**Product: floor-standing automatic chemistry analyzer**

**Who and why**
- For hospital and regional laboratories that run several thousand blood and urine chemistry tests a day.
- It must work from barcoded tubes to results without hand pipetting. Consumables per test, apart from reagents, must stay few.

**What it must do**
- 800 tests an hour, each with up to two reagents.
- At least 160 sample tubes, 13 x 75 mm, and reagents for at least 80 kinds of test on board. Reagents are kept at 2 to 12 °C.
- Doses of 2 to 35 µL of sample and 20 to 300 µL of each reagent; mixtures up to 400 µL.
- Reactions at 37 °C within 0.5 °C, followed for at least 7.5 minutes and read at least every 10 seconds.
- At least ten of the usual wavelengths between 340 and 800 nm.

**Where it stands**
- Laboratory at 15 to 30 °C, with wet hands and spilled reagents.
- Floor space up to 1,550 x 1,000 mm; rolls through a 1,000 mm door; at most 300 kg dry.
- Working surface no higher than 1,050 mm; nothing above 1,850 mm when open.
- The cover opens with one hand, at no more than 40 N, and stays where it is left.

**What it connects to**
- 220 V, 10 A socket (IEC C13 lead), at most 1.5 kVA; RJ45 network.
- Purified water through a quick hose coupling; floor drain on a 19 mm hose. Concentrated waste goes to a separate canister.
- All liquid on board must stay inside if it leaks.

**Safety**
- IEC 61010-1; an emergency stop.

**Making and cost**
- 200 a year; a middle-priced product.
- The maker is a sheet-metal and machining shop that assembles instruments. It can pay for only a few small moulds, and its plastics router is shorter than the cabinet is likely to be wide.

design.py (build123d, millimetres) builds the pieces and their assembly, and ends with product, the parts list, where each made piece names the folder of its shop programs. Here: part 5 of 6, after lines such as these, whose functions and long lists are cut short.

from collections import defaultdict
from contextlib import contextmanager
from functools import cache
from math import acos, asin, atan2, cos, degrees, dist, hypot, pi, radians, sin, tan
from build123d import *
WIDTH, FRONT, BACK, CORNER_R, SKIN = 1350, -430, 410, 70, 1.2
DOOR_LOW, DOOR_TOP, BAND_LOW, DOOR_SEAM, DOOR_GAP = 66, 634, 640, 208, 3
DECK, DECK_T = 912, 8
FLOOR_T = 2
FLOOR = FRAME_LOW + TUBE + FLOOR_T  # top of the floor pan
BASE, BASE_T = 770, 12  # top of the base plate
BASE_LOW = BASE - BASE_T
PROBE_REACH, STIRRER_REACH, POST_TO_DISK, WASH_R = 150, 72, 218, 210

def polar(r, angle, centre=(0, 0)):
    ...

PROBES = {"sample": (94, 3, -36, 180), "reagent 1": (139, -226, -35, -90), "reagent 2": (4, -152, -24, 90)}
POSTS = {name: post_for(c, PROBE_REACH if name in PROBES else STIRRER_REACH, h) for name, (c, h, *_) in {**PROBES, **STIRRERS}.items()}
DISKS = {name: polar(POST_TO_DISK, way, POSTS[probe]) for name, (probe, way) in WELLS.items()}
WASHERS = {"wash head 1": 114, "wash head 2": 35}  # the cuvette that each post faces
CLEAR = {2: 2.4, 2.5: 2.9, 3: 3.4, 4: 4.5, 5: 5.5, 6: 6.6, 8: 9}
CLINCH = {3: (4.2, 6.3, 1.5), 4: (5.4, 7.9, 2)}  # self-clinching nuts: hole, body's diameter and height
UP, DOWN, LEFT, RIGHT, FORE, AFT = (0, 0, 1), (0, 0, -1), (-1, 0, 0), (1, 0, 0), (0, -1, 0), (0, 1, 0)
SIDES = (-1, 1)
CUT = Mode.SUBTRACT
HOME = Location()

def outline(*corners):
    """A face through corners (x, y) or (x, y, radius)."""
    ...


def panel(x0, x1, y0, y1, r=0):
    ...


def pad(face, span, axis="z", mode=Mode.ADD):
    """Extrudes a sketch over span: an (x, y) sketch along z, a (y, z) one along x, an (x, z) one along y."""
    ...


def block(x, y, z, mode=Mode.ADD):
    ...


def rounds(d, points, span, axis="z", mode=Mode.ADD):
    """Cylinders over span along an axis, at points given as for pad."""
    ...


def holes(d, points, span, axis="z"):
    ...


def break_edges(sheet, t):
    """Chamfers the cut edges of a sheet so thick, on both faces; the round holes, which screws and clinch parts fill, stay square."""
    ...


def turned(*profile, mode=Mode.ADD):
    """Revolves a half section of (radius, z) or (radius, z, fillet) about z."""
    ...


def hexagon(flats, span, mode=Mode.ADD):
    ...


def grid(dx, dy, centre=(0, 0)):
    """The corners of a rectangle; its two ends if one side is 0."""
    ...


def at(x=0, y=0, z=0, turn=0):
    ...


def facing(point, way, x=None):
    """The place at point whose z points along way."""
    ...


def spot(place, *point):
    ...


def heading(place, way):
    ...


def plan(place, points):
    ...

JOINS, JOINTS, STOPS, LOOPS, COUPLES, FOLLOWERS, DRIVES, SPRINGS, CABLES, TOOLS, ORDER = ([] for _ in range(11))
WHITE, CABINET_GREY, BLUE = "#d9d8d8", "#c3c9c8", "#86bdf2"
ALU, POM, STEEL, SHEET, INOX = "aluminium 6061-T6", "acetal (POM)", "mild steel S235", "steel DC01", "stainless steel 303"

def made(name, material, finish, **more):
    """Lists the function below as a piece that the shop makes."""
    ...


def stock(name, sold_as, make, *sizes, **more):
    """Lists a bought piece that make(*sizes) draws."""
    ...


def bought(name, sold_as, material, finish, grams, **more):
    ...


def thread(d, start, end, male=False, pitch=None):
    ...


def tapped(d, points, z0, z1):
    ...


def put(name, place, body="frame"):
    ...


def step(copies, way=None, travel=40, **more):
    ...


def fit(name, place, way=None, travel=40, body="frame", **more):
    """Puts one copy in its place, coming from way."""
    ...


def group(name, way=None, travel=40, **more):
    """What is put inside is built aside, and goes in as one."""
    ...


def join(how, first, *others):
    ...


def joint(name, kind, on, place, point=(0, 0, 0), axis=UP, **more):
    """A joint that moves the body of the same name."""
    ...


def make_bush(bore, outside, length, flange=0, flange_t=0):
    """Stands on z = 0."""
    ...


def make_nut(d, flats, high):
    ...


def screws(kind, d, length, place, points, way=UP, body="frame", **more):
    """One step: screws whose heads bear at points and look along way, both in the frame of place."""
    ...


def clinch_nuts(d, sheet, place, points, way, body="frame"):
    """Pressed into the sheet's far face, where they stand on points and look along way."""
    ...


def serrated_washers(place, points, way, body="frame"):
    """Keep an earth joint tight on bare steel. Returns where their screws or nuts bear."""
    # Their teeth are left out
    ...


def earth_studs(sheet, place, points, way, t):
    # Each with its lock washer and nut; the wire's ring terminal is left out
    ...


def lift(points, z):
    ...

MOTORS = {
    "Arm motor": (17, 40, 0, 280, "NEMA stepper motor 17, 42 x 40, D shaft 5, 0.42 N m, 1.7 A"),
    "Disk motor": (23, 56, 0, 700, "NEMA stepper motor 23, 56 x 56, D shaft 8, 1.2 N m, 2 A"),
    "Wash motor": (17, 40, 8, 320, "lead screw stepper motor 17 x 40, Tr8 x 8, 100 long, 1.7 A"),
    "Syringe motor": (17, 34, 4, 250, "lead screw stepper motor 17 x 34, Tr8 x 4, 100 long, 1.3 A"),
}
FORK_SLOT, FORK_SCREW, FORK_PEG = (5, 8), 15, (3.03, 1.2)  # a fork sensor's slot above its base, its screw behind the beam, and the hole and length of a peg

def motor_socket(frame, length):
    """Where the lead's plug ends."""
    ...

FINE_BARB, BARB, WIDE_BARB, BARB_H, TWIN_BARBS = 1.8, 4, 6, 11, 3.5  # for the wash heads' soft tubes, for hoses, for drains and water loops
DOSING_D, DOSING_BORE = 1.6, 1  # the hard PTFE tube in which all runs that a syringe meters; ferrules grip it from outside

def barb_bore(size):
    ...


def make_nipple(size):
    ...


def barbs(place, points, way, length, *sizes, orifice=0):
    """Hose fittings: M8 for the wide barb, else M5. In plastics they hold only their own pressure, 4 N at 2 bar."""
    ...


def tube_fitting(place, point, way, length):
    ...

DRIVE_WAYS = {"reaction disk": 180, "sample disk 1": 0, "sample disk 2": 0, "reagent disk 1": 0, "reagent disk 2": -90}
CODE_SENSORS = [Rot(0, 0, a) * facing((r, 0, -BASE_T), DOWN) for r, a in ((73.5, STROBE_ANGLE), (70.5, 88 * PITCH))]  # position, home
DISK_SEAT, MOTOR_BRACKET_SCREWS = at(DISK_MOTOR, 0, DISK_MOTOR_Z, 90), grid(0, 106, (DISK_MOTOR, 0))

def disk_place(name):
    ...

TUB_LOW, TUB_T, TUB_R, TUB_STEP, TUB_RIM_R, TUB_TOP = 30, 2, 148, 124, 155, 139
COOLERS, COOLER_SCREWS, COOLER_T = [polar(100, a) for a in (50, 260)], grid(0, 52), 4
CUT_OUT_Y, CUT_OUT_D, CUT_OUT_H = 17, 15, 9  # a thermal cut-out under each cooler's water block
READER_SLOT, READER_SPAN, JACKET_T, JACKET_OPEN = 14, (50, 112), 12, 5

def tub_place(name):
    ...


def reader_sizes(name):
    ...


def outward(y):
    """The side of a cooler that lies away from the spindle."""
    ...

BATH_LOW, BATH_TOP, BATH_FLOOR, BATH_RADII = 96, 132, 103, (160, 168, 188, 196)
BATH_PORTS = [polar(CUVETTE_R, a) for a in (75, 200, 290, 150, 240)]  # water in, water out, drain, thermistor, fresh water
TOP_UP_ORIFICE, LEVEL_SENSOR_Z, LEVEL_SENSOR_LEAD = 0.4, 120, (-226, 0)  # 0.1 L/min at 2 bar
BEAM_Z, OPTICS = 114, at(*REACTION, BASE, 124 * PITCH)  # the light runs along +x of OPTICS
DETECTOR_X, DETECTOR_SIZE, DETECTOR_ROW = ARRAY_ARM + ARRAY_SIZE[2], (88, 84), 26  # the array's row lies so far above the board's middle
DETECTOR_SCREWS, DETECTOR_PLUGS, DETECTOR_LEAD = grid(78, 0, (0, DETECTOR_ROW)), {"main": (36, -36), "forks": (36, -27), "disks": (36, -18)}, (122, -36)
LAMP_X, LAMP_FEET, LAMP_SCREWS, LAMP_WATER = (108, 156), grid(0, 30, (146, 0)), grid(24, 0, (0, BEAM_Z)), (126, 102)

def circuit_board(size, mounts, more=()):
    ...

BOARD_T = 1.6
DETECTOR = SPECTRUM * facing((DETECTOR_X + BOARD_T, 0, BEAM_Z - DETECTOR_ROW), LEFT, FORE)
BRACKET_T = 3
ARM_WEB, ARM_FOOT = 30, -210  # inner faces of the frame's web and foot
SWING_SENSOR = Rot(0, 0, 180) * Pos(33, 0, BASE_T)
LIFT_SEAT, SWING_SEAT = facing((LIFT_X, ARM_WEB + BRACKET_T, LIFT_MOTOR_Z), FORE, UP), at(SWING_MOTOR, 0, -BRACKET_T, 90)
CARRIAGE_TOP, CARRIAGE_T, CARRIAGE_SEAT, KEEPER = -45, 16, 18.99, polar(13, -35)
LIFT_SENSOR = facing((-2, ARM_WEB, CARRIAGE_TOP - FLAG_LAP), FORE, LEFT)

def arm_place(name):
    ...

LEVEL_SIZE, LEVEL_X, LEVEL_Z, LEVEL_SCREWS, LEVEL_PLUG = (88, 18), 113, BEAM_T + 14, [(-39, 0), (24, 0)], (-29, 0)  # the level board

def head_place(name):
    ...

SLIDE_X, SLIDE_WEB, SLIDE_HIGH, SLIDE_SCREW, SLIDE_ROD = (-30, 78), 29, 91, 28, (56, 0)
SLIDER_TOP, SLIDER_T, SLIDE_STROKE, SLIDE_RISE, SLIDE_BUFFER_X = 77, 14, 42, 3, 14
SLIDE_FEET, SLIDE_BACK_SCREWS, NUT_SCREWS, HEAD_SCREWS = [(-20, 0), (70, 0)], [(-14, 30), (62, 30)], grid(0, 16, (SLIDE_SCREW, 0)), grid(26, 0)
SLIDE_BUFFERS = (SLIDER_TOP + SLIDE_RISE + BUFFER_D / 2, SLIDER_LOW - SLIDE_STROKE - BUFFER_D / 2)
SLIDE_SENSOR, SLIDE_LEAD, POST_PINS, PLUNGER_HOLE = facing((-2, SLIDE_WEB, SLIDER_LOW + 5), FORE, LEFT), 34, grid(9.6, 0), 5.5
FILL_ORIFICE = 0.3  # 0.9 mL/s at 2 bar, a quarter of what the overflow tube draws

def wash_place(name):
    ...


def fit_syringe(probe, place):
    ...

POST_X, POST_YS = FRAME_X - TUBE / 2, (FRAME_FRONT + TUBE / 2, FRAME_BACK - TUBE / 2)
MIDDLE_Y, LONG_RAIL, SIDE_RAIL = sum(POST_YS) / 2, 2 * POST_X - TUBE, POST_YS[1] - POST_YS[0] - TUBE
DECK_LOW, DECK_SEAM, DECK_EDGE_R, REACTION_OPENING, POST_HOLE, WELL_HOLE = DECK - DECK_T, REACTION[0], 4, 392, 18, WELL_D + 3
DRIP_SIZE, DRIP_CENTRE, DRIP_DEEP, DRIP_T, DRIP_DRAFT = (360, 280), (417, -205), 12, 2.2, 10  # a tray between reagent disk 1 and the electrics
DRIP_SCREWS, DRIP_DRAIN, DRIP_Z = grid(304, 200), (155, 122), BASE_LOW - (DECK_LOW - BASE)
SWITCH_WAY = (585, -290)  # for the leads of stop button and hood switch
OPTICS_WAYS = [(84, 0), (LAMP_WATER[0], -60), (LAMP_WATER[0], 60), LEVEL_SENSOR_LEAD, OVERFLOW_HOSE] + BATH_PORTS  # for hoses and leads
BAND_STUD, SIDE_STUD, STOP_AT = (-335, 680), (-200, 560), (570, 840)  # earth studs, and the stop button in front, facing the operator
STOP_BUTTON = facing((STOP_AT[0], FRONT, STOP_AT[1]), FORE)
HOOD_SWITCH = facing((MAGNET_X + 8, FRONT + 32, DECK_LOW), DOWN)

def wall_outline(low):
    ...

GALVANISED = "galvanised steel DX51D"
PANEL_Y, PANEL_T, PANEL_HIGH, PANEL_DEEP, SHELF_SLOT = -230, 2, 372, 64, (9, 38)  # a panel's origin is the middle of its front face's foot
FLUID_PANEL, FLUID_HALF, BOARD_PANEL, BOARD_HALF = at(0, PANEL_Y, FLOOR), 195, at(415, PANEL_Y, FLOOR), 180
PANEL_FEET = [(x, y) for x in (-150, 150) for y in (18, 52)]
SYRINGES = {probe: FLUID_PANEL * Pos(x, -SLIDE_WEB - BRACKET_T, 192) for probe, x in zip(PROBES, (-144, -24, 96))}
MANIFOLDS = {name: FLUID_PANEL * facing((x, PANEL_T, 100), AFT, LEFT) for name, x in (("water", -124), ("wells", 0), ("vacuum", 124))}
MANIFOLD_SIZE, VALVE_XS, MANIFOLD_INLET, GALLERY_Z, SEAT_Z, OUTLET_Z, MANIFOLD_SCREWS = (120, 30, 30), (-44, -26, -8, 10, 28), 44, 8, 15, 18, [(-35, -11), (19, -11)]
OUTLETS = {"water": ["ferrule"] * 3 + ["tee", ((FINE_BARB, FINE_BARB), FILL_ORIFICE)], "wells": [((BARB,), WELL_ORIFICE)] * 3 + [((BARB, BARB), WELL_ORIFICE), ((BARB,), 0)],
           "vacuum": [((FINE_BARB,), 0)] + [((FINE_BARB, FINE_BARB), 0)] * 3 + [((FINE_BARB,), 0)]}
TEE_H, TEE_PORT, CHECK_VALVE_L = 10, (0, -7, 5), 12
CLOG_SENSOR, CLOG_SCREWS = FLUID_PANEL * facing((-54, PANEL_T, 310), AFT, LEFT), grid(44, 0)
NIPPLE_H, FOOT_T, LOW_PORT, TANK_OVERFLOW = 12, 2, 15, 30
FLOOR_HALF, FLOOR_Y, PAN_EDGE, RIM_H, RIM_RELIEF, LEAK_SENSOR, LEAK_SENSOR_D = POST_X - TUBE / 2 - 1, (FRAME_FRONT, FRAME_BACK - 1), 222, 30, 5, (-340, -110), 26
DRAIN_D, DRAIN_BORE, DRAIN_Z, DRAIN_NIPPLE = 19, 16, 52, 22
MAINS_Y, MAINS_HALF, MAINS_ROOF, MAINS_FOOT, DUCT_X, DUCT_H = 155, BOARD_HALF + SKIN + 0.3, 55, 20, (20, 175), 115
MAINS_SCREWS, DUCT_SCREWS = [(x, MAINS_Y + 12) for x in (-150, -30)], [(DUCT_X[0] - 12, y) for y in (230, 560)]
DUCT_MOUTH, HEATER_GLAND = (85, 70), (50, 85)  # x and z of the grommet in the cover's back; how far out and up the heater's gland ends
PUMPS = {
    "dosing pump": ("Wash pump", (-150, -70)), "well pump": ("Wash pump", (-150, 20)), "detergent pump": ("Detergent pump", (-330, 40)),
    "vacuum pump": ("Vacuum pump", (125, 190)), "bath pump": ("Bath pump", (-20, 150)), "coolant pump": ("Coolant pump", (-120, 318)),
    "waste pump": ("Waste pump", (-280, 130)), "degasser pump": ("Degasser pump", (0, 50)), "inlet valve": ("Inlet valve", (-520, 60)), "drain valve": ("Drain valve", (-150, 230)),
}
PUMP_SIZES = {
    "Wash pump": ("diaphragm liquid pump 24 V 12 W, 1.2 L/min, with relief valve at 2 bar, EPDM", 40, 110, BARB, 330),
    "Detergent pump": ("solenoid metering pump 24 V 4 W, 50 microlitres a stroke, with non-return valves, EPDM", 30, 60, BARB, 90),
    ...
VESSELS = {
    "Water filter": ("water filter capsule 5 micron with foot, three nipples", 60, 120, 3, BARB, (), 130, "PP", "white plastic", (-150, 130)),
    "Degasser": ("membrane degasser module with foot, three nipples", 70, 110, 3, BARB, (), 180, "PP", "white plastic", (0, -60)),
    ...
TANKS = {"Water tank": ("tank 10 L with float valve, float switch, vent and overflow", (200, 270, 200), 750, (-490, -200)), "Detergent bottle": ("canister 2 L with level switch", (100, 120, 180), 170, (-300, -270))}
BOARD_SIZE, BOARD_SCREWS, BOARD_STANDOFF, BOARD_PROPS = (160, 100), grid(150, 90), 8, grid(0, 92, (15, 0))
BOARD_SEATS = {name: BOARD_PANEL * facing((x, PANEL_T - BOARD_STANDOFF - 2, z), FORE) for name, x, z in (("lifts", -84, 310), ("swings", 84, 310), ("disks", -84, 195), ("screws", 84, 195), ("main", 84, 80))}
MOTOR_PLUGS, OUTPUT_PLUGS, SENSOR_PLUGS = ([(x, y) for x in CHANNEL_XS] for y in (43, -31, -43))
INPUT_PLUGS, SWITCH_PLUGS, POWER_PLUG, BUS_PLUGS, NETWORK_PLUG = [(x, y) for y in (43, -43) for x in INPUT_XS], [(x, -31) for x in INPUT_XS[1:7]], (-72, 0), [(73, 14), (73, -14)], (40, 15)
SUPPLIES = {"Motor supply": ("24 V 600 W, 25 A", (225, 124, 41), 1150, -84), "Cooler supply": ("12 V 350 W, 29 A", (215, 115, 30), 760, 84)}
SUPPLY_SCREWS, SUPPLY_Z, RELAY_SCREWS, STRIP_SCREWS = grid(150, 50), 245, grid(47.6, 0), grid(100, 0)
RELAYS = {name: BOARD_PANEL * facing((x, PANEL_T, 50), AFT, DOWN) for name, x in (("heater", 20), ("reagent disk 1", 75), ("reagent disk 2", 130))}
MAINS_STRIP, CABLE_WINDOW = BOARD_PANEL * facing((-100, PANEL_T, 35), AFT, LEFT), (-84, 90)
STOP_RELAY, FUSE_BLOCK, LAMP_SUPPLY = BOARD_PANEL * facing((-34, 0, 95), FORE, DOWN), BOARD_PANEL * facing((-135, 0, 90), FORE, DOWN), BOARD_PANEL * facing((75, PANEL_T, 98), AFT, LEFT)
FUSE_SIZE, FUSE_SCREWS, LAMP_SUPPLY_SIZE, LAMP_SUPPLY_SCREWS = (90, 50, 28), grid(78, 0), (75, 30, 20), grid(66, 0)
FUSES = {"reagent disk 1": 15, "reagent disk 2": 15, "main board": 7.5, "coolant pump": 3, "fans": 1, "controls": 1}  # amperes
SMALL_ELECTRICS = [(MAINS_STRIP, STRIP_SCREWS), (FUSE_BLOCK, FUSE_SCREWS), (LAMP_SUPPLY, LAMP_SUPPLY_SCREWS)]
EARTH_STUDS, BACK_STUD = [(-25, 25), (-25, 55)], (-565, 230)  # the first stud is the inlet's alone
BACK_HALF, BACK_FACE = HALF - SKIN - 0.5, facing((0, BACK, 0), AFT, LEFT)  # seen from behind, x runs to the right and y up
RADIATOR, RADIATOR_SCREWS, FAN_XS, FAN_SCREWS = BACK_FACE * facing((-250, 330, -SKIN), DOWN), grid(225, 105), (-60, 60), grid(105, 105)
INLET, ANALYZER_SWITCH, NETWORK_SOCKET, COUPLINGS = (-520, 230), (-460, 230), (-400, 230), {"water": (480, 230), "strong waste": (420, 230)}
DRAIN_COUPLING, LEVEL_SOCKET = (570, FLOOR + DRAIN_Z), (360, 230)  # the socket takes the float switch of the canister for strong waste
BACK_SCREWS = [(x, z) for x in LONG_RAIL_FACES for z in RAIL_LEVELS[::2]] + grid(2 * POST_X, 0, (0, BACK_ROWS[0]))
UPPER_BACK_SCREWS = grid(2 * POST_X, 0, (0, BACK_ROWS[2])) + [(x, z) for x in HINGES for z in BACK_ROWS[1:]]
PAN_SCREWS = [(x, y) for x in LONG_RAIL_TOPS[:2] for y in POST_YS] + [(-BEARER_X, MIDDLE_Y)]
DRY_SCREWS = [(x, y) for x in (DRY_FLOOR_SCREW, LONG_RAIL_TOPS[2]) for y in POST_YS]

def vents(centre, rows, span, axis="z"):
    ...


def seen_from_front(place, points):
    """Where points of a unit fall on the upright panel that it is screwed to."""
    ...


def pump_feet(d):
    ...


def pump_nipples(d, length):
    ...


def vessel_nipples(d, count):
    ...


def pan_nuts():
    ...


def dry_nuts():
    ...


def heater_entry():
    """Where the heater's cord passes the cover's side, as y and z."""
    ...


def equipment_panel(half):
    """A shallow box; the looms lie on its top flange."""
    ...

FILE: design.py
@made("Fluid panel", GALVANISED, "zinc steel")
def make_fluid_panel():
    here, through = FLUID_PANEL.inverse(), (0, PANEL_T)
    with BuildPart() as sheet:
        equipment_panel(FLUID_HALF)
        pad(panel(12 - FLUID_HALF, FLUID_HALF - 12, *SHELF_SLOT, 5), (PANEL_HIGH - PANEL_T, PANEL_HIGH), mode=CUT)
        holes(CLINCH[4][0], [p for place in SYRINGES.values() for p in seen_from_front(here * place, [(x, 0, z) for x, z in SLIDE_BACK_SCREWS])], through, "y")
        tips = [(SLIDE_BUFFER_X, 0, z) for z in SLIDE_BUFFERS] + [spot(SLIDE_SENSOR, FORK_SCREW, 0, 0)]
        holes(5, [p for place in SYRINGES.values() for p in seen_from_front(here * place, tips)], through, "y")  # room for the screws' tips
        holes(CLINCH[3][0], [p for place in MANIFOLDS.values() for p in seen_from_front(here * place, MANIFOLD_SCREWS)] + seen_from_front(here * CLOG_SENSOR, CLOG_SCREWS), through, "y")
    return sheet.part


def supply_place(name):
    return BOARD_PANEL * facing((SUPPLIES[name][3], PANEL_T, SUPPLY_Z), AFT, DOWN)


@made("Board panel", GALVANISED, "zinc steel")
def make_board_panel():
    here, through = BOARD_PANEL.inverse(), (0, PANEL_T)
    with BuildPart() as sheet:
        equipment_panel(BOARD_HALF)
        holes(4.2, [p for place in BOARD_SEATS.values() for p in seen_from_front(here * place, BOARD_SCREWS + BOARD_PROPS)], through, "y")
        holes(CLEAR[4], [p for name in SUPPLIES for p in seen_from_front(here * supply_place(name), SUPPLY_SCREWS)], through, "y")
        holes(CLINCH[4][0], [p for place in (*RELAYS.values(), STOP_RELAY) for p in seen_from_front(here * place, RELAY_SCREWS)], through, "y")
        holes(CLINCH[3][0], [p for place, points in SMALL_ELECTRICS for p in seen_from_front(here * place, points)], through, "y")
        holes(4, EARTH_STUDS, through, "y")
        holes(6, [(x, SHELF_SLOT[1] - 3) for x in range(-140, 141, 70)], (PANEL_HIGH - PANEL_T, PANEL_HIGH))  # for the loom's ties, which are left out
        holes(40, [CABLE_WINDOW], through, "y")
    return sheet.part


@made("Manifold", POM, "white plastic")
def make_manifold():
    """Each valve shuts the seat between the gallery and its own outlet."""
    long, wide, high = MANIFOLD_SIZE
    ports = [(x, 0) for x in VALVE_XS]
    with BuildPart() as manifold:
        block((-long / 2, long / 2), (-wide / 2, wide / 2), (0, high))
        holes(6.8, [(0, GALLERY_Z)], (-long, long), "x")
        for side in SIDES:
            holes(8, [(0, GALLERY_Z)], (side * long, side * (long / 2 - 12)), "x")
        holes(10, ports, (high - 9, high))
        holes(8.5, ports, (SEAT_Z, high))
        holes(2.5, ports, (GALLERY_Z, high))
        for points in ([(x, OUTLET_Z) for x in VALVE_XS], [(MANIFOLD_INLET, GALLERY_Z)]):
            holes(5, points, (0, wide), "y")
        holes(CLEAR[3], MANIFOLD_SCREWS, (0, high))
    return manifold.part


@bought("Valve", "cartridge solenoid valve 2/2, closed at rest, 24 V 2 W, M10, hexagon socket 5 in its core tube, EPDM", "stainless steel 316", "black plastic", 38, threads=[thread(10, (0, 0, 0), (0, 0, -7), True)])
def make_valve():
    """A key from behind tightens or changes it between its neighbours."""
    with BuildPart() as valve:
        turned((0, -15), (2.5, -15), (2.5, -7), (5, -7), (5, 0), (6, 0), (6, 5), (8, 5), (8, 34, 1), (0, 34))
        hexagon(5, (29, 34), CUT)
    return valve.part


@bought("Detergent tee", f"tee M5 x 10, side port M5, barb {FINE_BARB} with orifice {FILL_ORIFICE}", "stainless steel 316", "stainless steel", 7,
        threads=[thread(5, (0, 0, 0), (0, 0, -10), True), thread(5, TEE_PORT, (0, -2, TEE_PORT[2]))])
def make_detergent_tee():
    with BuildPart() as tee:
        rounds(5, [(0, 0)], (-10, 0))
        block((-4, 4), (TEE_PORT[1], 4), (0, TEE_H))
        with Locations((0, 0, TEE_H)):
            add(make_nipple(FINE_BARB))
        holes(barb_bore(BARB), [(0, 0)], (-10, TEE_H - 2))
        holes(FILL_ORIFICE, [(0, 0)], (0, TEE_H))
        holes(barb_bore(FINE_BARB), [(0, 0)], (TEE_H - 1.5, TEE_H + BARB_H))
        holes(5, [(0, TEE_PORT[2])], (TEE_PORT[1], -2), "y")
        holes(barb_bore(BARB), [(0, TEE_PORT[2])], (-2, 0), "y")
    return tee.part


@bought("Check valve", f"spring check valve, barb {BARB} to M5 x 4, opens at 0.3 bar, EPDM", "PP", "white plastic", 2, threads=[thread(5, (0, 0, 0), (0, 0, -4), True)])
def make_check_valve():
    """Keeps the rinse's pressure out of the soft detergent hose, so that the needle stops with its valve. Its poppet is left out"""
    with BuildPart() as valve:
        rounds(5, [(0, 0)], (-4, 0))
        hexagon(8, (0, CHECK_VALVE_L))
        with Locations((0, 0, CHECK_VALVE_L)):
            add(make_nipple(BARB))
        holes(barb_bore(BARB), [(0, 0)], (-4, CHECK_VALVE_L + BARB_H))
    return valve.part


def outlet_place(manifold, k):
    return MANIFOLDS[manifold] * facing((VALVE_XS[k], MANIFOLD_SIZE[1] / 2, OUTLET_Z), AFT)


def fit_outlet(manifold, k):
    kind, mouth = OUTLETS[manifold][k], outlet_place(manifold, k)
    if kind == "ferrule":
        tube_fitting(mouth, (0, 0, 0), UP, 10)
    elif kind == "tee":
        fit("Detergent tee", mouth, UP, 12)
        fit("Check valve", mouth * facing(TEE_PORT, FORE), heading(mouth, FORE), 6)
    else:
        barbs(mouth, [(0, 0, 0)], UP, 10, *kind[0], orifice=kind[1])

@bought("Clog sensor", f"flow-through pressure sensor 5 V, 0 to 7 bar, with ferrule ports for tube {DOSING_D}", "stainless steel 316", "black plastic", 40)
def make_clog_sensor():
    with BuildPart() as sensor:
        pad(panel(-27, 27, -8, 8, 3), (0, 3))
        block((-16, 16), (-12, 12), (0, 26))
        rounds(7, grid(16, 0, (0, OUTLET_Z)), (12, 12 + NIPPLE_H), "y")
        holes(CLEAR[3], CLOG_SCREWS, (0, 3))
    return sensor.part


def make_pump(d, length, barb):
    top = FOOT_T + d
    with BuildPart() as pump:
        pad(panel(-d / 3, d / 3, -d / 2 - 13, d / 2 + 13, 4), (0, FOOT_T))
        rounds(d - 4, [(0, FOOT_T + d / 2)], (-length / 2, 0), "x")
        pad(panel(-d / 2, d / 2, FOOT_T, top, d / 8), (0, length / 2), "x")
        rounds(barb, pump_nipples(d, length), (top, top + NIPPLE_H))
        holes(CLEAR[4], pump_feet(d), (0, FOOT_T))
    return pump.part


def make_vessel(d, high, count, barb, sides):
    with BuildPart() as vessel:
        pad(panel(-12, 12, -d / 2 - 13, d / 2 + 13, 4), (0, FOOT_T))
        turned((0, 0), (d / 2, 0), (d / 2, high, 5), (0, high))
        turned((0, 3), (d / 2 - 3, 3), (d / 2 - 3, high - 4), (0, high - 4), mode=CUT)
        rounds(barb, vessel_nipples(d, count), (high, high + NIPPLE_H))
        holes(barb_bore(barb), vessel_nipples(d, count), (high - 5, high + NIPPLE_H))
        for side in sides:
            rounds(WIDE_BARB, [(0, LOW_PORT)], (side * (d / 2 - 1), side * (d / 2 + NIPPLE_H)), "x")
            holes(barb_bore(WIDE_BARB), [(0, LOW_PORT)], (0, side * (d / 2 + NIPPLE_H)), "x")
        holes(CLEAR[4], pump_feet(d), (0, FOOT_T))
    return vessel.part


def make_heater(d, *sizes):
    """Its cord leaves at the side, well under the water's nipples, straight into the mains cover."""
    out, z = HEATER_GLAND
    with BuildPart() as heater:
        add(make_vessel(d, *sizes))
        pad(panel(-11, 11, z - 25, z + 25, 4), (d / 2 - 3, out - 10), "x")
        rounds(14, [(0, z)], (out - 10, out), "x")
    return heater.part


def make_collector(d, *sizes):
    """Its floor lies level with the outlet, on a hollow skirt."""
    floor = DRAIN_Z - DRAIN_BORE / 2
    with BuildPart() as collector:
        add(make_vessel(d, *sizes))
        rounds(d - 2, [(0, 0)], (floor - 3, floor))
        holes(d - 6, [(0, 0)], (0, floor - 3))
        rounds(DRAIN_D, [(0, DRAIN_Z)], (-d / 2 - DRAIN_NIPPLE, 2 - d / 2), "x")
        holes(DRAIN_BORE, [(0, DRAIN_Z + 0.05)], (-d, 0), "x")
    return collector.part


def make_tank(long, wide, high, piped):
    """The pumps draw at the small nipple, through a dip tube. The wide one vents; a tank that is piped to the supply fills there, and has a vent and an overflow of its own."""
    with BuildPart() as tank:
        for wall, mode in ((0, Mode.ADD), (2, CUT)):
            pad(panel(wall - long / 2, long / 2 - wall, wall - wide / 2, wide / 2 - wall, 20 - wall), (wall, high - wall), mode=mode)
        rounds(64, [(0, 0)], (high, high + 18))
        for barb, mouth, low in zip((BARB, WIDE_BARB, WIDE_BARB), vessel_nipples(64, 2) + [(0, 20)] * piped, (6, high - 2, high - 2)):
            rounds(barb, [mouth], (low, high + 18 + NIPPLE_H))
            holes(barb_bore(barb), [mouth], (low - 1, high + 18 + NIPPLE_H))
        if piped:
            rounds(WIDE_BARB, [(0, high - TANK_OVERFLOW)], (wide / 2, wide / 2 + NIPPLE_H), "y")
            holes(barb_bore(WIDE_BARB), [(0, high - TANK_OVERFLOW)], (0, wide / 2 + NIPPLE_H), "y")
    return tank.part


@made("Driver board", "FR4", "#1f6b3a plastic")
def make_driver_board():
    """Five stepper drivers, their sensors' inputs, and five outputs for valves or pumps."""
    return circuit_board(BOARD_SIZE, BOARD_SCREWS)


@made("Main board", "FR4", "#1f6b3a plastic")
def make_main_board():
    """Ethernet to the computer, the bus to the driver boards, sixteen inputs and six outputs."""
    return circuit_board(BOARD_SIZE, BOARD_SCREWS)


def make_supply(long, wide, high):
    """Its terminals lie under a cover at +x."""
    with BuildPart() as supply:
        block((-long / 2, long / 2 - 17), (-wide / 2, wide / 2), (0, high))
        block((0, long / 2), (-45, 45), (0, 22))
        holes(60, [(-40, 0)], (high - 2, high))
        holes(4, SUPPLY_SCREWS, (0, 5))
    return supply.part


def make_relay():
    with BuildPart() as relay:
        pad(panel(-30, 30, -22.5, 22.5, 2), (0, 23))
        for side in SIDES:
            block((side * 19, side * 30), (-5.5, 5.5), (3, 23), CUT)
        holes(CLEAR[4], RELAY_SCREWS, (0, 3))
    return relay.part


def make_module(long, wide, high, mounts):
    """A covered unit with a foot at each end."""
    with BuildPart() as module:
        pad(panel(-long / 2, long / 2, -wide / 2, wide / 2, 3), (0, 3))
        pad(panel(4 - mounts[1][0], mounts[1][0] - 4, -wide / 2, wide / 2, 2), (0, high))
        holes(CLEAR[3], mounts, (0, 3))
    return module.part


@bought("Terminal strip", "finger-safe distribution terminal strip 450 V 32 A, twelve poles bridged in threes", "PA6", "white plastic", 46)
def make_terminal_strip():
    with BuildPart() as terminals:
        block((-59.5, 59.5), (-9.5, 9.5), (0, 15.5))
        holes(6, STRIP_SCREWS, (6, 16))
        holes(3.2, STRIP_SCREWS, (0, 6))
    return terminals.part


@made("Back panel", SHEET, CABINET_GREY + " paint")
def make_back_panel():
    """Drawn as seen from behind."""
    span = (-SKIN, 0)
    with BuildPart() as sheet:
        pad(panel(-BACK_HALF, BACK_HALF, DOOR_LOW + SKIN + 1, DECK_LOW, 3), span)
        holes(CLEAR[4], BACK_SCREWS + plan(BACK_FACE.inverse() * RADIATOR, RADIATOR_SCREWS), span)
        for x in FAN_XS:
            vents(spot(BACK_FACE.inverse() * RADIATOR, x, 0, 0), 8, span)
        for (x, y), (wide, high) in ((INLET, (27.5, 47.5)), (ANALYZER_SWITCH, (28.5, 22)), (NETWORK_SOCKET, (15, 19.5)), (LEVEL_SOCKET, (15, 19.5))):
            block((x - wide / 2, x + wide / 2), (y - high / 2, y + high / 2), span, CUT)
        holes(12.3, COUPLINGS.values(), span)
        holes(24.3, [DRAIN_COUPLING], span)
        holes(4, [BACK_STUD], span)
        break_edges(sheet, SKIN)
    return sheet.part


@made("Upper back panel", SHEET, CABINET_GREY + " paint")
def make_upper_back_panel():
    with BuildPart() as sheet:
        pad(wall_outline(DECK), (-SKIN, 0), "y")
        holes(CLEAR[4], UPPER_BACK_SCREWS, (-2, 1), "y")
        break_edges(sheet, SKIN)
    return sheet.part


@bought("Radiator", "liquid radiator 275 x 120 x 30, two nipples", ALU, "black paint", 380, threads=tapped(4, RADIATOR_SCREWS, 0, 6) + [t for x in FAN_XS for t in tapped(4, grid(105, 105, (x, 0)), 30, 24)])
def make_radiator():
    with BuildPart() as radiator:
        pad(panel(-137.5, 137.5, -60, 60, 4), (0, 30))
        for k in range(8):  # air passes between the tubes
            block((-108, 108), (12 * k - 46, 12 * k - 38), (0, 30), CUT)
        rounds(WIDE_BARB, grid(0, 60, (129, 0)), (30, 30 + NIPPLE_H))
        holes(4, RADIATOR_SCREWS, (0, 6))
        holes(4, [p for x in FAN_XS for p in grid(105, 105, (x, 0))], (24, 30))
    return radiator.part


FAN = "fan 120 x 25 with brushless motor, 12 V 3.6 W, 2300 rpm"


@bought("Fan frame", FAN, "PBT-GF30", "black plastic", 101)
def make_fan_frame():
    with BuildPart() as frame:
        pad(panel(-60, 60, -60, 60, 6), (0, 25))
        holes(115.6, [(0, 0)], (0, 25))
        for size in ((116, 6), (6, 116)):
            block(*[(-s / 2, s / 2) for s in size], (0, 3.4))
        rounds(42, [(0, 0)], (0, 3.4))
        rounds(8, [(0, 0)], (0, 20))
        holes(4.3, FAN_SCREWS, (0, 25))
    return frame.part


@bought("Fan rotor", FAN, "PBT-GF30", "dark grey plastic", 70)
def make_fan_rotor():
    with BuildPart() as rotor:
        rounds(42, [(0, 0)], (3.6, 24))
        for k in range(7):
            with Locations(Rot(0, 0, k * 360 / 7) * Location((37, 0, 14), (35, 0, 0))):
                Box(38, 26, 1.5)
        holes(8.1, [(0, 0)], (0, 20.1))
    return rotor.part


@bought("Fan guard", "finger guard for 120 fans, pressed steel", STEEL, "nickel", 30)
def make_fan_guard():
    with BuildPart() as guard:
        with BuildSketch():
            for r in range(58, 9, -8):
                Circle(r)
                Circle(r - 2, mode=CUT)
            for angle in (45, -45):
                Rectangle(148, 3, rotation=angle)
            with Locations(*FAN_SCREWS):
                Circle(5)
                Circle(CLEAR[4] / 2, mode=CUT)
        extrude(amount=1)
    return guard.part


def make_snap_in(wide, high, deep, rim, mouths):
    """A panel part with its rim on z = 0 and a catch at either side behind the sheet."""
    with BuildPart() as part:
        block((0.1 - wide / 2, wide / 2 - 0.1), (0.1 - high / 2, high / 2 - 0.1), (-deep, 0))
        pad(panel(-wide / 2 - 1.5, wide / 2 + 1.5, -high / 2 - 1.5, high / 2 + 1.5, 1), (0, rim))
        for side in SIDES:
            pad(outline((0, -SKIN), (side * (wide / 2 + 0.4), -SKIN), (side * (wide / 2 - 0.1), -7), (0, -7)), (-3, 3), "y")
        for y, (w, h), (z0, z1), mode in mouths:
            block((-w / 2, w / 2), (y - h / 2, y + h / 2), (z0, z1), mode)
    return part.part


@bought("Hose coupling", "quick hose coupling, panel mount M12, barb 6", "PP", "white plastic", 6, threads=[thread(12, (0, 0, 0), (0, 0, -12), True)])
def make_hose_coupling():
    with BuildPart() as coupling:
        turned((2, -24), (3, -24), (3, -12), (6, -12), (6, 0), (9, 0), (9, 16, 1), (4, 16), (4, 4), (2, 4))
    return coupling.part


@bought("Drain coupling", f"bulkhead hose connector M24 x 1.5, barbs {DRAIN_D}", "PP", "white plastic", 14, threads=[thread(24, (0, 0, 0), (0, 0, -12), True, 1.5)])
def make_drain_coupling():
    r = DRAIN_D / 2
    with BuildPart() as coupling:
        turned((0, -12 - DRAIN_NIPPLE), (r, -12 - DRAIN_NIPPLE), (r, -12), (12, -12), (12, 0), (r, 0), (r, 20), (r + 0.8, 20), (r - 0.5, 28), (0, 28))
        hexagon(30, (0, 6))
        holes(DRAIN_BORE, [(0, 0)], (-12 - DRAIN_NIPPLE, 28))
    return coupling.part


def floor_screws(points):
    for row, way in ((POST_YS[0], -60), (MIDDLE_Y, -450), (POST_YS[1], 60)):
        if any(y == row for _, y in points):
            screws("Button", 4, 8, HOME, [(x, y, FLOOR) for x, y in points if y == row], path=[[0, 0, RIM_H + 10], [0, way, 0]])


def fit_dry_floor():
    """Loaded on the bench, it slides in through the door opening."""
    with group("dry floor", path=[[0, 0, 8], [0, -850, 0]]):
        clinch_nuts(4, fit("Electrics floor", at(z=FLOOR)), HOME, lift(dry_nuts(), FLOOR - FLOOR_T), DOWN)
        with group("board panel", UP, 30):
            fit_electrics()
        screws("Button", 4, 6, BOARD_PANEL, lift(PANEL_FEET, PANEL_T))
        with group("mains cover", AFT, 110):
            sheet = fit("Mains cover", BOARD_PANEL)
            gland = stock("Cord grommet", "cord grommet 14, snap-in", make_bush, 9, 14, 3, 18, 1.5, material="rubber", finish="black rubber", grams=0.6)
            join("press", sheet, fit("Grommet", BOARD_PANEL * facing((DUCT_MOUTH[0], MAINS_Y, DUCT_MOUTH[1]), FORE), AFT, 10), fit(gland, BOARD_PANEL * facing((-MAINS_HALF, *heater_entry()), RIGHT), LEFT, 10))
        screws("Button", 4, 8, BOARD_PANEL, serrated_washers(BOARD_PANEL, lift(MAINS_SCREWS, SKIN), UP))
    floor_screws(DRY_SCREWS)
    fit("Mains duct", BOARD_PANEL, AFT, 490)
    screws("Button", 4, 8, BOARD_PANEL, serrated_washers(BOARD_PANEL, lift(DUCT_SCREWS, SKIN), UP))


def fit_floor():
    """The pan is loaded on the bench, and slides in through the door opening."""
    with group("floor", path=[[0, 0, 8], [0, -850, 0]]):
        pan = fit("Floor pan", at(z=FLOOR))
        clinch_nuts(4, pan, HOME, lift(pan_nuts(), FLOOR - FLOOR_T), DOWN)
        corners = [(-FLOOR_HALF, FLOOR_Y[0]), (PAN_EDGE, FLOOR_Y[0]), (PAN_EDGE, FLOOR_Y[1]), (-FLOOR_HALF, FLOOR_Y[1])]
        join("glue", pan, *step([put("Corner seal", at(*p, FLOOR, 90 * k)) for k, p in enumerate(corners)], in_place="poured"))
        with group("fluid panel", UP, 30):
            sheet = fit("Fluid panel", FLUID_PANEL)
            for place in SYRINGES.values():
                clinch_nuts(4, sheet, place, [(x, SLIDE_WEB + BRACKET_T + PANEL_T, z) for x, z in SLIDE_BACK_SCREWS], AFT)
            clinch_nuts(3, sheet, CLOG_SENSOR, lift(CLOG_SCREWS, -PANEL_T), DOWN)
            for name, place in MANIFOLDS.items():
                long, wide, high = MANIFOLD_SIZE
                clinch_nuts(3, sheet, place, lift(MANIFOLD_SCREWS, -PANEL_T), DOWN)
                with group(f"{name} manifold", AFT, 70):
                    fit("Manifold", place)
                    for side in SIDES:
                        screws("Set", 8, 10, place, [(side * long / 2, 0, GALLERY_Z)], (side, 0, 0))  # sealed plugs
                    for k in range(len(VALVE_XS)):
                        fit_outlet(name, k)
                    barbs(place, [(MANIFOLD_INLET, wide / 2, GALLERY_Z)], AFT, 10, BARB)
                screws("Cap", 3, 35, place, lift(MANIFOLD_SCREWS, high))
                step([put("Valve", place * Pos(x, 0, high)) for x in VALVE_XS], AFT, 20)
            fit("Clog sensor", CLOG_SENSOR, AFT, 70)
            screws("Cap", 3, 8, CLOG_SENSOR, lift(CLOG_SCREWS, 3))
            for probe, place in SYRINGES.items():
                fit_syringe(probe, place)
        screws("Button", 4, 6, FLUID_PANEL, lift(PANEL_FEET, PANEL_T), path=[[0, 0, RIM_H + 10], [0, 100, 0]])
        for kind, xy in PUMPS.values():
            sold_as, d, length, barb, grams = PUMP_SIZES[kind]
            fit(stock(kind, sold_as, make_pump, d, length, barb, material="PP", finish="black plastic", grams=grams), at(*xy, FLOOR), UP)
            screws("Button", 4, 6, at(*xy, FLOOR), lift(pump_feet(d), FOOT_T))
        for name, (sold_as, d, *sizes, grams, material, finish, xy) in VESSELS.items():
            make = {"Bath heater": make_heater, "Waste collector": make_collector}.get(name, make_vessel)
            fit(stock(name, sold_as, make, d, *sizes, material=material, finish=finish, grams=grams), at(*xy, FLOOR), UP)
            screws("Button", 4, 6, at(*xy, FLOOR), lift(pump_feet(d), FOOT_T))
        fit("Leak sensor", at(*LEAK_SENSOR, FLOOR), UP)
        screws("Button", 4, 6, at(*LEAK_SENSOR, FLOOR), lift(pump_feet(LEAK_SENSOR_D), FOOT_T))
    floor_screws(PAN_SCREWS)
    for name, (sold_as, size, grams, xy) in TANKS.items():
        join("rests", fit(stock(name, sold_as, make_tank, *size, name == "Water tank", material="HDPE", finish="white plastic", grams=grams), at(*xy, FLOOR), path=[[0, 0, RIM_H + 5], [0, -400, 0]]), pan)


def fit_electrics():
    sheet = fit("Board panel", BOARD_PANEL)
    post = stock("Clinch standoff M3x10", "STANDOFF M3x10", make_bush, 3, 4.2, BOARD_STANDOFF + PANEL_T)
    join("press", sheet, *step([put(post, seat * Pos(*p, -BOARD_STANDOFF - PANEL_T)) for seat in BOARD_SEATS.values() for p in BOARD_SCREWS], AFT, 70))
    prop = stock("Board support", "push-in board support 6 x 8, ribbed stem for a 4.2 hole", make_bush, 0, 4.3, PANEL_T, 6, BOARD_STANDOFF, material="PA6", finish="white plastic", grams=0.3)
    join("press", sheet, *step([put(prop, seat * facing((*p, -BOARD_STANDOFF), DOWN)) for seat in BOARD_SEATS.values() for p in BOARD_PROPS], FORE, 10))
    earth_studs(sheet, BOARD_PANEL, [(x, 0, z) for x, z in EARTH_STUDS], AFT, PANEL_T)
    for place, points in SMALL_ELECTRICS:
        clinch_nuts(3, sheet, place, lift(points, -PANEL_T), DOWN)
    for place in (*RELAYS.values(), STOP_RELAY):
        clinch_nuts(4, sheet, place, lift(RELAY_SCREWS, -PANEL_T), DOWN)
    grommet = stock("Grommet", "edge grommet 40, snap-in", make_bush, 36, 40, 4, 44, 1.5, material="rubber", finish="black rubber", grams=2)  # its inner lip is left out
    join("press", sheet, fit(grommet, BOARD_PANEL * facing((CABLE_WINDOW[0], 0, CABLE_WINDOW[1]), AFT), FORE, 10))
    for name, (rating, size, grams, _) in SUPPLIES.items():
        sold_as = f"enclosed power supply {rating}, " + " x ".join(map(str, size))
        fit(stock(name, sold_as, make_supply, *size, material=ALU, finish="aluminium", grams=grams, threads=tapped(4, SUPPLY_SCREWS, 0, 5)), supply_place(name), AFT, 70)
        screws("Button", 4, 6, supply_place(name), lift(SUPPLY_SCREWS, -PANEL_T), DOWN)
    for name, place in RELAYS.items():
        kind, load = ("Heater relay", "24 to 380 V AC") if name == "heater" else ("Cooler relay", "5 to 60 V DC")
        fit(stock(kind, f"solid state relay 25 A, {load}, control 3 to 32 V DC, with cover", make_relay, material="PBT-GF30", finish="white plastic", grams=103), place, AFT, 70)
        screws("Button", 4, 8, place, lift(RELAY_SCREWS, 3))
    fit(stock("Stop relay", "power relay, two poles open at rest, 25 A at 28 V DC, coil 12 V 1.7 W, with cover", make_relay, material="PBT-GF30", finish="black plastic", grams=90), STOP_RELAY, FORE, 30)
    screws("Button", 4, 8, STOP_RELAY, lift(RELAY_SCREWS, 3))
    for name, sold_as, size, mounts, place, grams in (
        ("Fuse block", "blade fuse block with minus bar and cover, fuses " + ", ".join(map(str, FUSES.values())) + " A", FUSE_SIZE, FUSE_SCREWS, FUSE_BLOCK, 120),
        ("Lamp supply", "DC-DC converter 24 V to 12 V 30 W, regulated to 0.1 %, with soft start and input fuse", LAMP_SUPPLY_SIZE, LAMP_SUPPLY_SCREWS, LAMP_SUPPLY, 70),
    ):
        fit(stock(name, sold_as, make_module, *size, mounts, material="PA6", finish="black plastic", grams=grams), place, heading(place, UP), 70)
        screws("Button", 3, 8, place, lift(mounts, 3))
    fit("Terminal strip", MAINS_STRIP, AFT, 70)
    screws("Cap", 3, 10, MAINS_STRIP, lift(STRIP_SCREWS, 6))
    for name, seat in BOARD_SEATS.items():
        fit("Main board" if name == "main" else "Driver board", seat, FORE, 20)
        screws("Button", 3, 6, seat, lift(BOARD_SCREWS, BOARD_T))


def fit_back():
    with group("back", AFT, 80):
        sheet = fit("Back panel", BACK_FACE)
        earth_studs(sheet, BACK_FACE, lift([BACK_STUD], 0), DOWN, SKIN)
        fit("Radiator", RADIATOR, FORE)
        screws("Button", 4, 6, RADIATOR, lift(RADIATOR_SCREWS, -SKIN), DOWN)
        for k, x in enumerate(FAN_XS, 1):
            seat = RADIATOR * Pos(x, 0, 30)
            fan = step([put("Fan frame", seat), put("Fan rotor", seat, joint(f"fan {k}", "hinge", "frame", seat))], FORE)
            fit("Fan guard", seat * Pos(0, 0, 25), FORE, 10)
            screws("Button", 4, 30, seat, lift(FAN_SCREWS, 26))
            DRIVES.append({"joint": f"fan {k}", "by": fan, "rated": 0.008, "peak": 0.015, "speed": 13800})
        for name, sold_as, point, grams, *sizes in (
            ("Mains inlet", "IEC appliance inlet with switch and fuse, C14, 10 A, snap-in", INLET, 28, 27.5, 47.5, 24, 3, ((-13.5, (24.5, 16.5), (-15, 3), CUT), (14, (19, 12), (3, 7), Mode.ADD))),
            ("Analyzer switch", "mains rocker switch, two poles, 250 V 16 A, snap-in", ANALYZER_SWITCH, 14, 28.5, 22, 17, 2.2, ((0, (24, 18), (2, 6), Mode.ADD),)),
            ("Network socket", "RJ45 feed-through coupler, snap-in", NETWORK_SOCKET, 9, 15, 19.5, 30, 2, ((0, (11.8, 8), (-13, 2), CUT),)),
            ("Level socket", "two-pole signal socket, snap-in", LEVEL_SOCKET, 5, 15, 19.5, 20, 2, ((0, (9, 5), (-10, 2), CUT),)),
        ):
            join("snap", fit(stock(name, sold_as, make_snap_in, *sizes, material="PA6", finish="black plastic", grams=grams), BACK_FACE * Pos(*point), AFT, 35), sheet)
        step([put("Hose coupling", BACK_FACE * Pos(*p)) for p in COUPLINGS.values()], AFT, 30)
        step([put(stock("Thin nut M12", "ISO4035 M12", make_nut, 12, 18, 6), BACK_FACE * Pos(*p, -SKIN - 6)) for p in COUPLINGS.values()], FORE, 30)
        fit("Drain coupling", BACK_FACE * Pos(*DRAIN_COUPLING), AFT, 40)
        lock = stock("Drain coupling nut", "ring nut M24 x 1.5", make_nut, 24, 30, 6, material="PP", finish="white plastic", grams=2, threads=[thread(24, (0, 0, 0), (0, 0, 6), pitch=1.5)])
        fit(lock, BACK_FACE * Pos(*DRAIN_COUPLING, -SKIN - 6), FORE, 40)
    screws("Button", 4, 8, BACK_FACE, lift(BACK_SCREWS, 0))
    fit("Upper back panel", at(y=BACK), AFT, 20)
    screws("Button", 4, 8, HOME, serrated_washers(HOME, [(x, BACK, z) for x, z in UPPER_BACK_SCREWS], AFT), AFT)


# ================================================================ cables and hoses
# An end is a list of corners, from the terminal or nipple outward; a corner on a moving body is (body, point).
LOOM_Z, HOSE_Z, SHELF_Y, PLUG_REACH, WIRING_Y = FLOOR + PANEL_HIGH + 6, FLOOR + 265, PANEL_Y + 42, 30, PANEL_Y + 85
MOTOR_LEAD, SIGNAL_LEAD, NETWORK_LEAD = (4, "black rubber"), (2.2, "grey plastic"), (5, "blue plastic")  # each with all its cores
LIVE, NEUTRAL, EARTH = (3, "brown plastic"), (3, "blue plastic"), (3, "#9acd32 plastic")
DOSING_TUBE, DOSING_BEND, WIRE_ROPE = (DOSING_D, "white plastic"), 9, (2, "stainless steel")  # the PTFE tube bends to so many diameters
# Soft tubes and hoses, of bores 1.2, 1.5, 3.5, 5.5 and 18; their ear clips are left out
SPILL_TUBE, WASH_TUBE, HOSE, WIDE_HOSE, DRAIN_HOSE = (2.4, "#e2dccb plastic"), (3, "#e2dccb plastic"), (6, "clear"), (8, "clear"), (23, "clear")
WIRE_PITCH, WIRE_COLOURS, THIN_WIRE, THICK_WIRE, POWER_WIRE, FEED_WIRE = 2.5, ("red plastic", "black plastic"), 1.4, 2.2, 3, 4.2  # 0.25, 0.75, 2.5 and 6 mm2
OUTPUT_WIRE, BOARD_WIRE = 1.6, 2.4  # AWG 22 for the outputs' JST XH plugs, AWG 16 for the boards' JST VH inlets; leads that share an output are spliced before its plug
WASH_LOOP = 40  # the tubes arch so high over the needles


def cable(kind, *corners, bend=3.5):
    """Runs straight from corner to corner, with bends of so many diameters."""
    bodies, points = zip(*[(c[0], Vector(c[1])) if isinstance(c[0], str) else ("frame", Vector(c)) for c in corners])
    ways = [(b - a).normalized() for a, b in zip(points, points[1:])]
    wanted = [0, *(bend * kind[0] * tan(radians(min(u.get_angle(v), 170)) / 2) for u, v in zip(ways, ways[1:])), 0]
    room = [min(1, 0.98 * (b - a).length / max(p + q, 0.01)) for a, b, p, q in zip(points, points[1:], wanted, wanted[1:])]
    through = [(bodies[0], points[0], ways[0])]
    for k in range(1, len(ways)):
        cut = wanted[k] * min(room[k - 1 : k + 1])
        through += [(bodies[k], points[k] - ways[k - 1] * cut, ways[k - 1])] + [(bodies[k], points[k] + ways[k] * cut, ways[k])] * (cut > 0.01)
    through.append((bodies[-1], points[-1], ways[-1]))
    CABLES.append({"d": kind[0], "finish": kind[1], "through": [[body, [round(v, 2) for v in p], [round(v, 4) for v in way]] for body, p, way in through]})


def end(place, *corners, body=None):
    return [(body, spot(place, *c)) if body else spot(place, *c) for c in corners]


def over_tray(corners):
    return corners[-1][2] > DRIP_Z and all(abs(v - middle) < size / 2 + 8 for v, middle, size in zip(corners[-1], DRIP_CENTRE, DRIP_SIZE))


def past_tray(corners, lane):
    """What comes down over the drip tray is led out over its rear rim."""
    (x, y, _), z = corners[-1], DRIP_Z + 24 + 3 * (lane % 4)
    return corners + [[x, y, z], [x, DRIP_CENTRE[1] + DRIP_SIZE[1] / 2 + 25, z]] * over_tray(corners)


def link(kind, a, b, level=HOSE_Z, shelf=False, bend=3.5):
    """Both ends rise or fall to one level and meet there, on the panels' shelves if they belong to the loom."""
    lane = len(CABLES)
    if over_tray(a) and over_tray(b):
        level = DRIP_Z + 24
    else:
        a, b = past_tray(a, lane), past_tray(b, lane)
    first, last = ((*e[-1][:2], level + 3 * (lane % 3)) for e in (a, b))
    trunk = [(p[0], SHELF_Y + 2.5 * (lane % 7), p[2]) for p in (first, last)] * (shelf and abs(first[0] - last[0]) > 8 * kind[0])
    trunk = [p for p in trunk if min(dist(p, first), dist(p, last)) > 8 * kind[0]]
    cable(kind, *a, first, *trunk, last, *b[::-1], bend=bend)


def loom(kind, a, b, bend=3.5):
    link(kind, a, b, LOOM_Z, True, bend)


def beside(corners, side):
    """The same end for one wire of a pair."""
    x, y = (0, side * WIRE_PITCH / 2) if len(corners) > 1 and abs(corners[1][0] - corners[0][0]) > abs(corners[1][1] - corners[0][1]) + 1 else (side * WIRE_PITCH / 2, 0)
    return [[p[0] + x, p[1] + y, p[2]] for p in corners]


def twin(d, a, b):
    """A red and a black wire."""
    for side, colour in zip(SIDES, WIRE_COLOURS):
        loom((d, colour), beside(a, side), beside(b, side))


def plug(board, point):
    return end(BOARD_SEATS[board], (*point, BOARD_T), (*point, PLUG_REACH))


def motor_end(place, kind):
    x, y, z = motor_socket(*MOTORS[kind][:2])
    return end(place, (x, y, z), (x, y - 15, z))


def sensor_end(place, reach):
    return end(place, (10, 0, 9), (reach, 0, 9))


def detector_end(name):
    """The three leads go down one hole, side by side."""
    (x, y), k = DETECTOR_PLUGS[name], list(DETECTOR_PLUGS).index(name)
    return end(DETECTOR, (x, y, 0), (x, y, DETECTOR_X + BOARD_T - DETECTOR_LEAD[0] + 3 - 3 * k))


def outlet(manifold, k, side=0):
    return end(outlet_place(manifold, k), (side * TWIN_BARBS, 0, BARB_H + TEE_H * (OUTLETS[manifold][k] == "tee")))


def inlet(manifold):
    return end(MANIFOLDS[manifold], (MANIFOLD_INLET, MANIFOLD_SIZE[1] / 2 + BARB_H, GALLERY_Z))


def nipple(name, k=None):
    """Nipple k of a unit on the floor; without k, its lead."""
    if name in PUMPS:
        (_, d, length, *_), xy = PUMP_SIZES[PUMPS[name][0]], PUMPS[name][1]
        points, top, lead = pump_nipples(d, length), FOOT_T + d, (8 - length / 2, 0, d)
    elif name in VESSELS:
        _, d, top, count, *_, xy = VESSELS[name]
        points, lead = vessel_nipples(d, count), (0, 0, top)
    else:
        _, size, _, xy = TANKS[name]
        points, top, lead = vessel_nipples(64, 2), size[2] + 18, (0, 0, size[2] + 18)
    return end(at(*xy, FLOOR), lead if k is None else (*points[k], top + NIPPLE_H))


def low_nipple(name, side):
    _, d, *_, xy = VESSELS[name]
    return spot(at(*xy, FLOOR), side * (d / 2 + NIPPLE_H), 0, LOW_PORT)


def behind(corners):
    """Carries an end on, into the wiring space behind the board panel."""
    return corners + [[corners[-1][0], WIRING_Y, corners[-1][2]]]


def supply_terminal(name, k):
    """0 to 2: live, neutral, earth; 3 to 5: minus; 6 to 8: plus."""
    x = SUPPLIES[name][1][0] / 2
    return behind(end(supply_place(name), (x, 9.5 * (k - 4), 12), (x + 20, 9.5 * (k - 4), 12)))


def pole(k):
    return behind(end(MAINS_STRIP, (10 * k - 55, 9.5, 6), (10 * k - 55, 30, 6)))


def relay_terminal(name, k):
    """0 and 1: load; 2 and 3: control."""
    return behind(end(RELAYS[name], (*grid(44, 25.4)[k], 23)))


def stop_terminal(pole, k):
    """Pole 0: the drives' 24 V, 1: the paddles' 12 V, 2: the coil; k is 0 for in and 1 for out."""
    point = (22 - 22 * pole, 12.7 - 25.4 * k)
    return end(STOP_RELAY, (*point, 23), (*point, BOARD_STANDOFF + PLUG_REACH))


def fuse_terminal(name):
    """Behind the fuse of that name; else the block's feed or its minus bar."""
    point = (10 * list(FUSES).index(name) - 25, 18) if name in FUSES else (15 if name == "feed" else -15, -18)
    return end(FUSE_BLOCK, (*point, FUSE_SIZE[2]), (*point, BOARD_STANDOFF + PLUG_REACH))


def lamp_terminal(side, k):
    """k is 0 at the input and 1 at the output."""
    return behind(end(LAMP_SUPPLY, (40 * k - 20, 6 * side, LAMP_SUPPLY_SIZE[2])))


def through_grommet(corners):
    """Carries an end on from the panel's front to the wiring space behind it."""
    u, v = polar(11, 40 * len(CABLES), CABLE_WINDOW)
    return corners + end(BOARD_PANEL, (u, -BOARD_STANDOFF - PLUG_REACH, v), (u, WIRING_Y - PANEL_Y, v))


def to_front(kind, a, b):
    cable(kind, *a, *through_grommet(b)[::-1])


def down_the_post(name, side, knee=((16, 13), 13)):
    """Through the hollow shaft, and in a slack loop below it; knee is where it comes from, and how high it turns down."""
    (x0, z0), z1 = knee
    head, foot = head_place(name), BASE_LOW + CARRIAGE_TOP - 17 - head_place(name).position.Z
    x, y, _ = spot(head, 0, 1.3 * side, 0)
    loop = spot(arm_place(name), -70, 6 * side, ARM_FOOT - 90)
    return end(head, (x0, 6 * side, z0), (0, 1.3 * side, z1), (0, 1.3 * side, foot), body=f"{name} arm") + [(x, y, loop[2]), loop]

def lay_drive_leads():
    for k, name in enumerate(POSTS):
        place, arm = arm_place(name), f"{name} arm"
        loom(MOTOR_LEAD, motor_end(place * LIFT_SEAT, "Arm motor"), plug("lifts", MOTOR_PLUGS[k]))
        loom(MOTOR_LEAD, motor_end(place * SWING_SEAT, "Arm motor"), plug("swings", MOTOR_PLUGS[k]))
        loom(SIGNAL_LEAD, sensor_end(place * LIFT_SENSOR, 34), plug("lifts", SENSOR_PLUGS[k]))
        loom(SIGNAL_LEAD, sensor_end(place * SWING_SENSOR, 24) + end(place, (-57, -34, BASE_T + 3), (4, -34, BASE_T + 3)), plug("swings", SENSOR_PLUGS[k]))
        if name in PROBES:
            x = LEVEL_X + LEVEL_PLUG[0]
            loom(SIGNAL_LEAD, end(head_place(name), (x, 0, LEVEL_Z + BOARD_T), (x, 0, 27), (62, 6, 27), body=arm) + down_the_post(name, 1), plug("lifts", SENSOR_PLUGS[k]))
        else:
            for side, colour in zip(SIDES, WIRE_COLOURS):
                wire = end(head_place(name), (STIRRER_REACH - 5.8, 1.5 * side, 20), (57, 6 * side, 20), (44, 6 * side, 19), body=arm)
                loom((THIN_WIRE, colour), wire + down_the_post(name, side), stop_terminal(1, 1) if side < 0 else beside(plug("main", SWITCH_PLUGS[k - 2]), side))
    for k, name in enumerate(DRIVE_WAYS):
        loom(MOTOR_LEAD, motor_end(disk_place(name) * DISK_SEAT, "Disk motor"), plug("disks", MOTOR_PLUGS[k]))
        for sensor in CODE_SENSORS:
            if name in DISKS:
                loom(SIGNAL_LEAD, sensor_end(disk_place(name) * sensor, 26), plug("disks", SENSOR_PLUGS[k]))
            else:  # the reaction disk's forks strobe the detector board directly, which passes their signals on
                link(SIGNAL_LEAD, sensor_end(disk_place(name) * sensor, 26), detector_end("forks"), BASE_LOW - 60)
    loom(SIGNAL_LEAD, detector_end("disks"), plug("disks", SENSOR_PLUGS[0]))
    for k, (place, kind) in enumerate([(wash_place(name), "Wash motor") for name in WASHERS] + [(place, "Syringe motor") for place in SYRINGES.values()]):
        loom(MOTOR_LEAD, motor_end(place * Pos(SLIDE_SCREW, 0, 0), kind), plug("screws", MOTOR_PLUGS[k]))
        loom(SIGNAL_LEAD, sensor_end(place * SLIDE_SENSOR, SLIDE_LEAD), plug("screws", SENSOR_PLUGS[k]))
    for board, place in zip(BOARD_SEATS, MANIFOLDS.values()):
        for x, point in zip(VALVE_XS, OUTPUT_PLUGS):
            twin(THIN_WIRE, end(place, (x, 5.5, MANIFOLD_SIZE[2] + 34), (x, 5.5, MANIFOLD_SIZE[2] + 50)), plug(board, point))
    for names, point in zip((("dosing pump", "degasser pump", "inlet valve"), ("well pump",), ("detergent pump",), ("vacuum pump", "waste pump"), ("bath pump",)), OUTPUT_PLUGS):
        for name in names:
            twin(OUTPUT_WIRE, nipple(name), plug("screws", point))
    twin(OUTPUT_WIRE, nipple("drain valve"), plug("main", SWITCH_PLUGS[0]))


def stop_contact(k, side):
    """Contact 0 holds the stop relay; contact 1 tells the main board."""
    return end(STOP_BUTTON, (3 * side, 8 * k - 4, -30), (3 * side, 8 * k - 4, -55)) + [[SWITCH_WAY[0] + 1.5 * side, SWITCH_WAY[1] + 3 * k - 3, STOP_AT[1]]]


def lay_sensor_leads():
    """The first eight inputs are the analogue ones."""
    inputs = (plug("main", point) for point in INPUT_PLUGS)
    for name in list(RELAYS)[1:]:
        place = tub_place(name)
        loom(SIGNAL_LEAD, end(place, (COOLERS[0][0], COOLERS[0][1] - 4.5, TUB_LOW - 16)), next(inputs))  # thermistor
        for k, (x, y) in enumerate(COOLERS):  # relay -> cut-out -> cooler -> supply
            near, edge, z = y + 2 * outward(y), y + outward(y) * (CUT_OUT_Y - CUT_OUT_D / 2 + 0.3), TUB_LOW - 16 - CUT_OUT_H / 2
            loom((POWER_WIRE, WIRE_COLOURS[0]), end(place, (x - 2, edge, z), (x - 2, near, z)), relay_terminal(name, 1))
            cable((POWER_WIRE, WIRE_COLOURS[0]), *end(place, (x + 2, edge, z), (x + 2, near + 2 * outward(y), z), (x + 2, near + 2 * outward(y), TUB_LOW - 16)))
            loom((POWER_WIRE, WIRE_COLOURS[1]), end(place, (x + 2, y - outward(y), TUB_LOW - 16)), supply_terminal("Cooler supply", 3 + k))
        for side, colour, terminal in zip(SIDES, WIRE_COLOURS, ("controls", "minus")):  # the window's heating film
            x, y, z = TUB_R + TUB_T - 0.1, 4 * side, READER_SPAN[0] + 4
            loom((THIN_WIRE, colour), end(place, (x, y, z), (x + 8, y, z), (x + 16, 2 * y, 35), (reader_sizes(name)[0] + 22, 0.8 * y, 20)), fuse_terminal(terminal))
    for a in [
        end(OPTICS, (*BATH_PORTS[3], BATH_LOW - 11)), end(CLOG_SENSOR, (0, 0, 26), (0, 0, 75)), detector_end("main"),
        end(OPTICS, (-BATH_RADII[3] - 14, 0, LEVEL_SENSOR_Z), (*LEVEL_SENSOR_LEAD, LEVEL_SENSOR_Z)),
        *(end(tub_place(name), (r - 6, 0, high + 16), (r + 22, 0, high + 16)) for name in DISKS for r, high in [reader_sizes(name)]),
    ]:
        loom(SIGNAL_LEAD, a, next(inputs))
    twin(THIN_WIRE, end(HOOD_SWITCH, (14, 0, 4), (40, 0, 4)) + [[SWITCH_WAY[0], SWITCH_WAY[1] + 3, DECK_LOW - 30]], next(inputs))
    for name in (*TANKS, "Vacuum vessel", "Waste collector"):
        twin(THIN_WIRE, nipple(name), next(inputs))
    # The board that switches inlet valve and pumps also reads the leak sensor and the strong waste's float switch, and shuts them off itself.
    loom(SIGNAL_LEAD, [[*LEAK_SENSOR, FLOOR + NIPPLE_H]], plug("screws", SENSOR_PLUGS[0]))
    twin(THIN_WIRE, end(BACK_FACE * Pos(*LEVEL_SOCKET), (0, 0, -20), (0, 0, -60)), plug("screws", SENSOR_PLUGS[1]))
    stopped = next(inputs)
    for side, colour in zip(SIDES, WIRE_COLOURS):
        loom((THIN_WIRE, colour), stop_contact(1, side), beside(stopped, side))
        loom((THICK_WIRE, colour), beside(end(OPTICS, (LAMP_X[0] - 12, 0, BEAM_Z), (*OPTICS_WAYS[0], BEAM_Z)), side), lamp_terminal(side, 1))
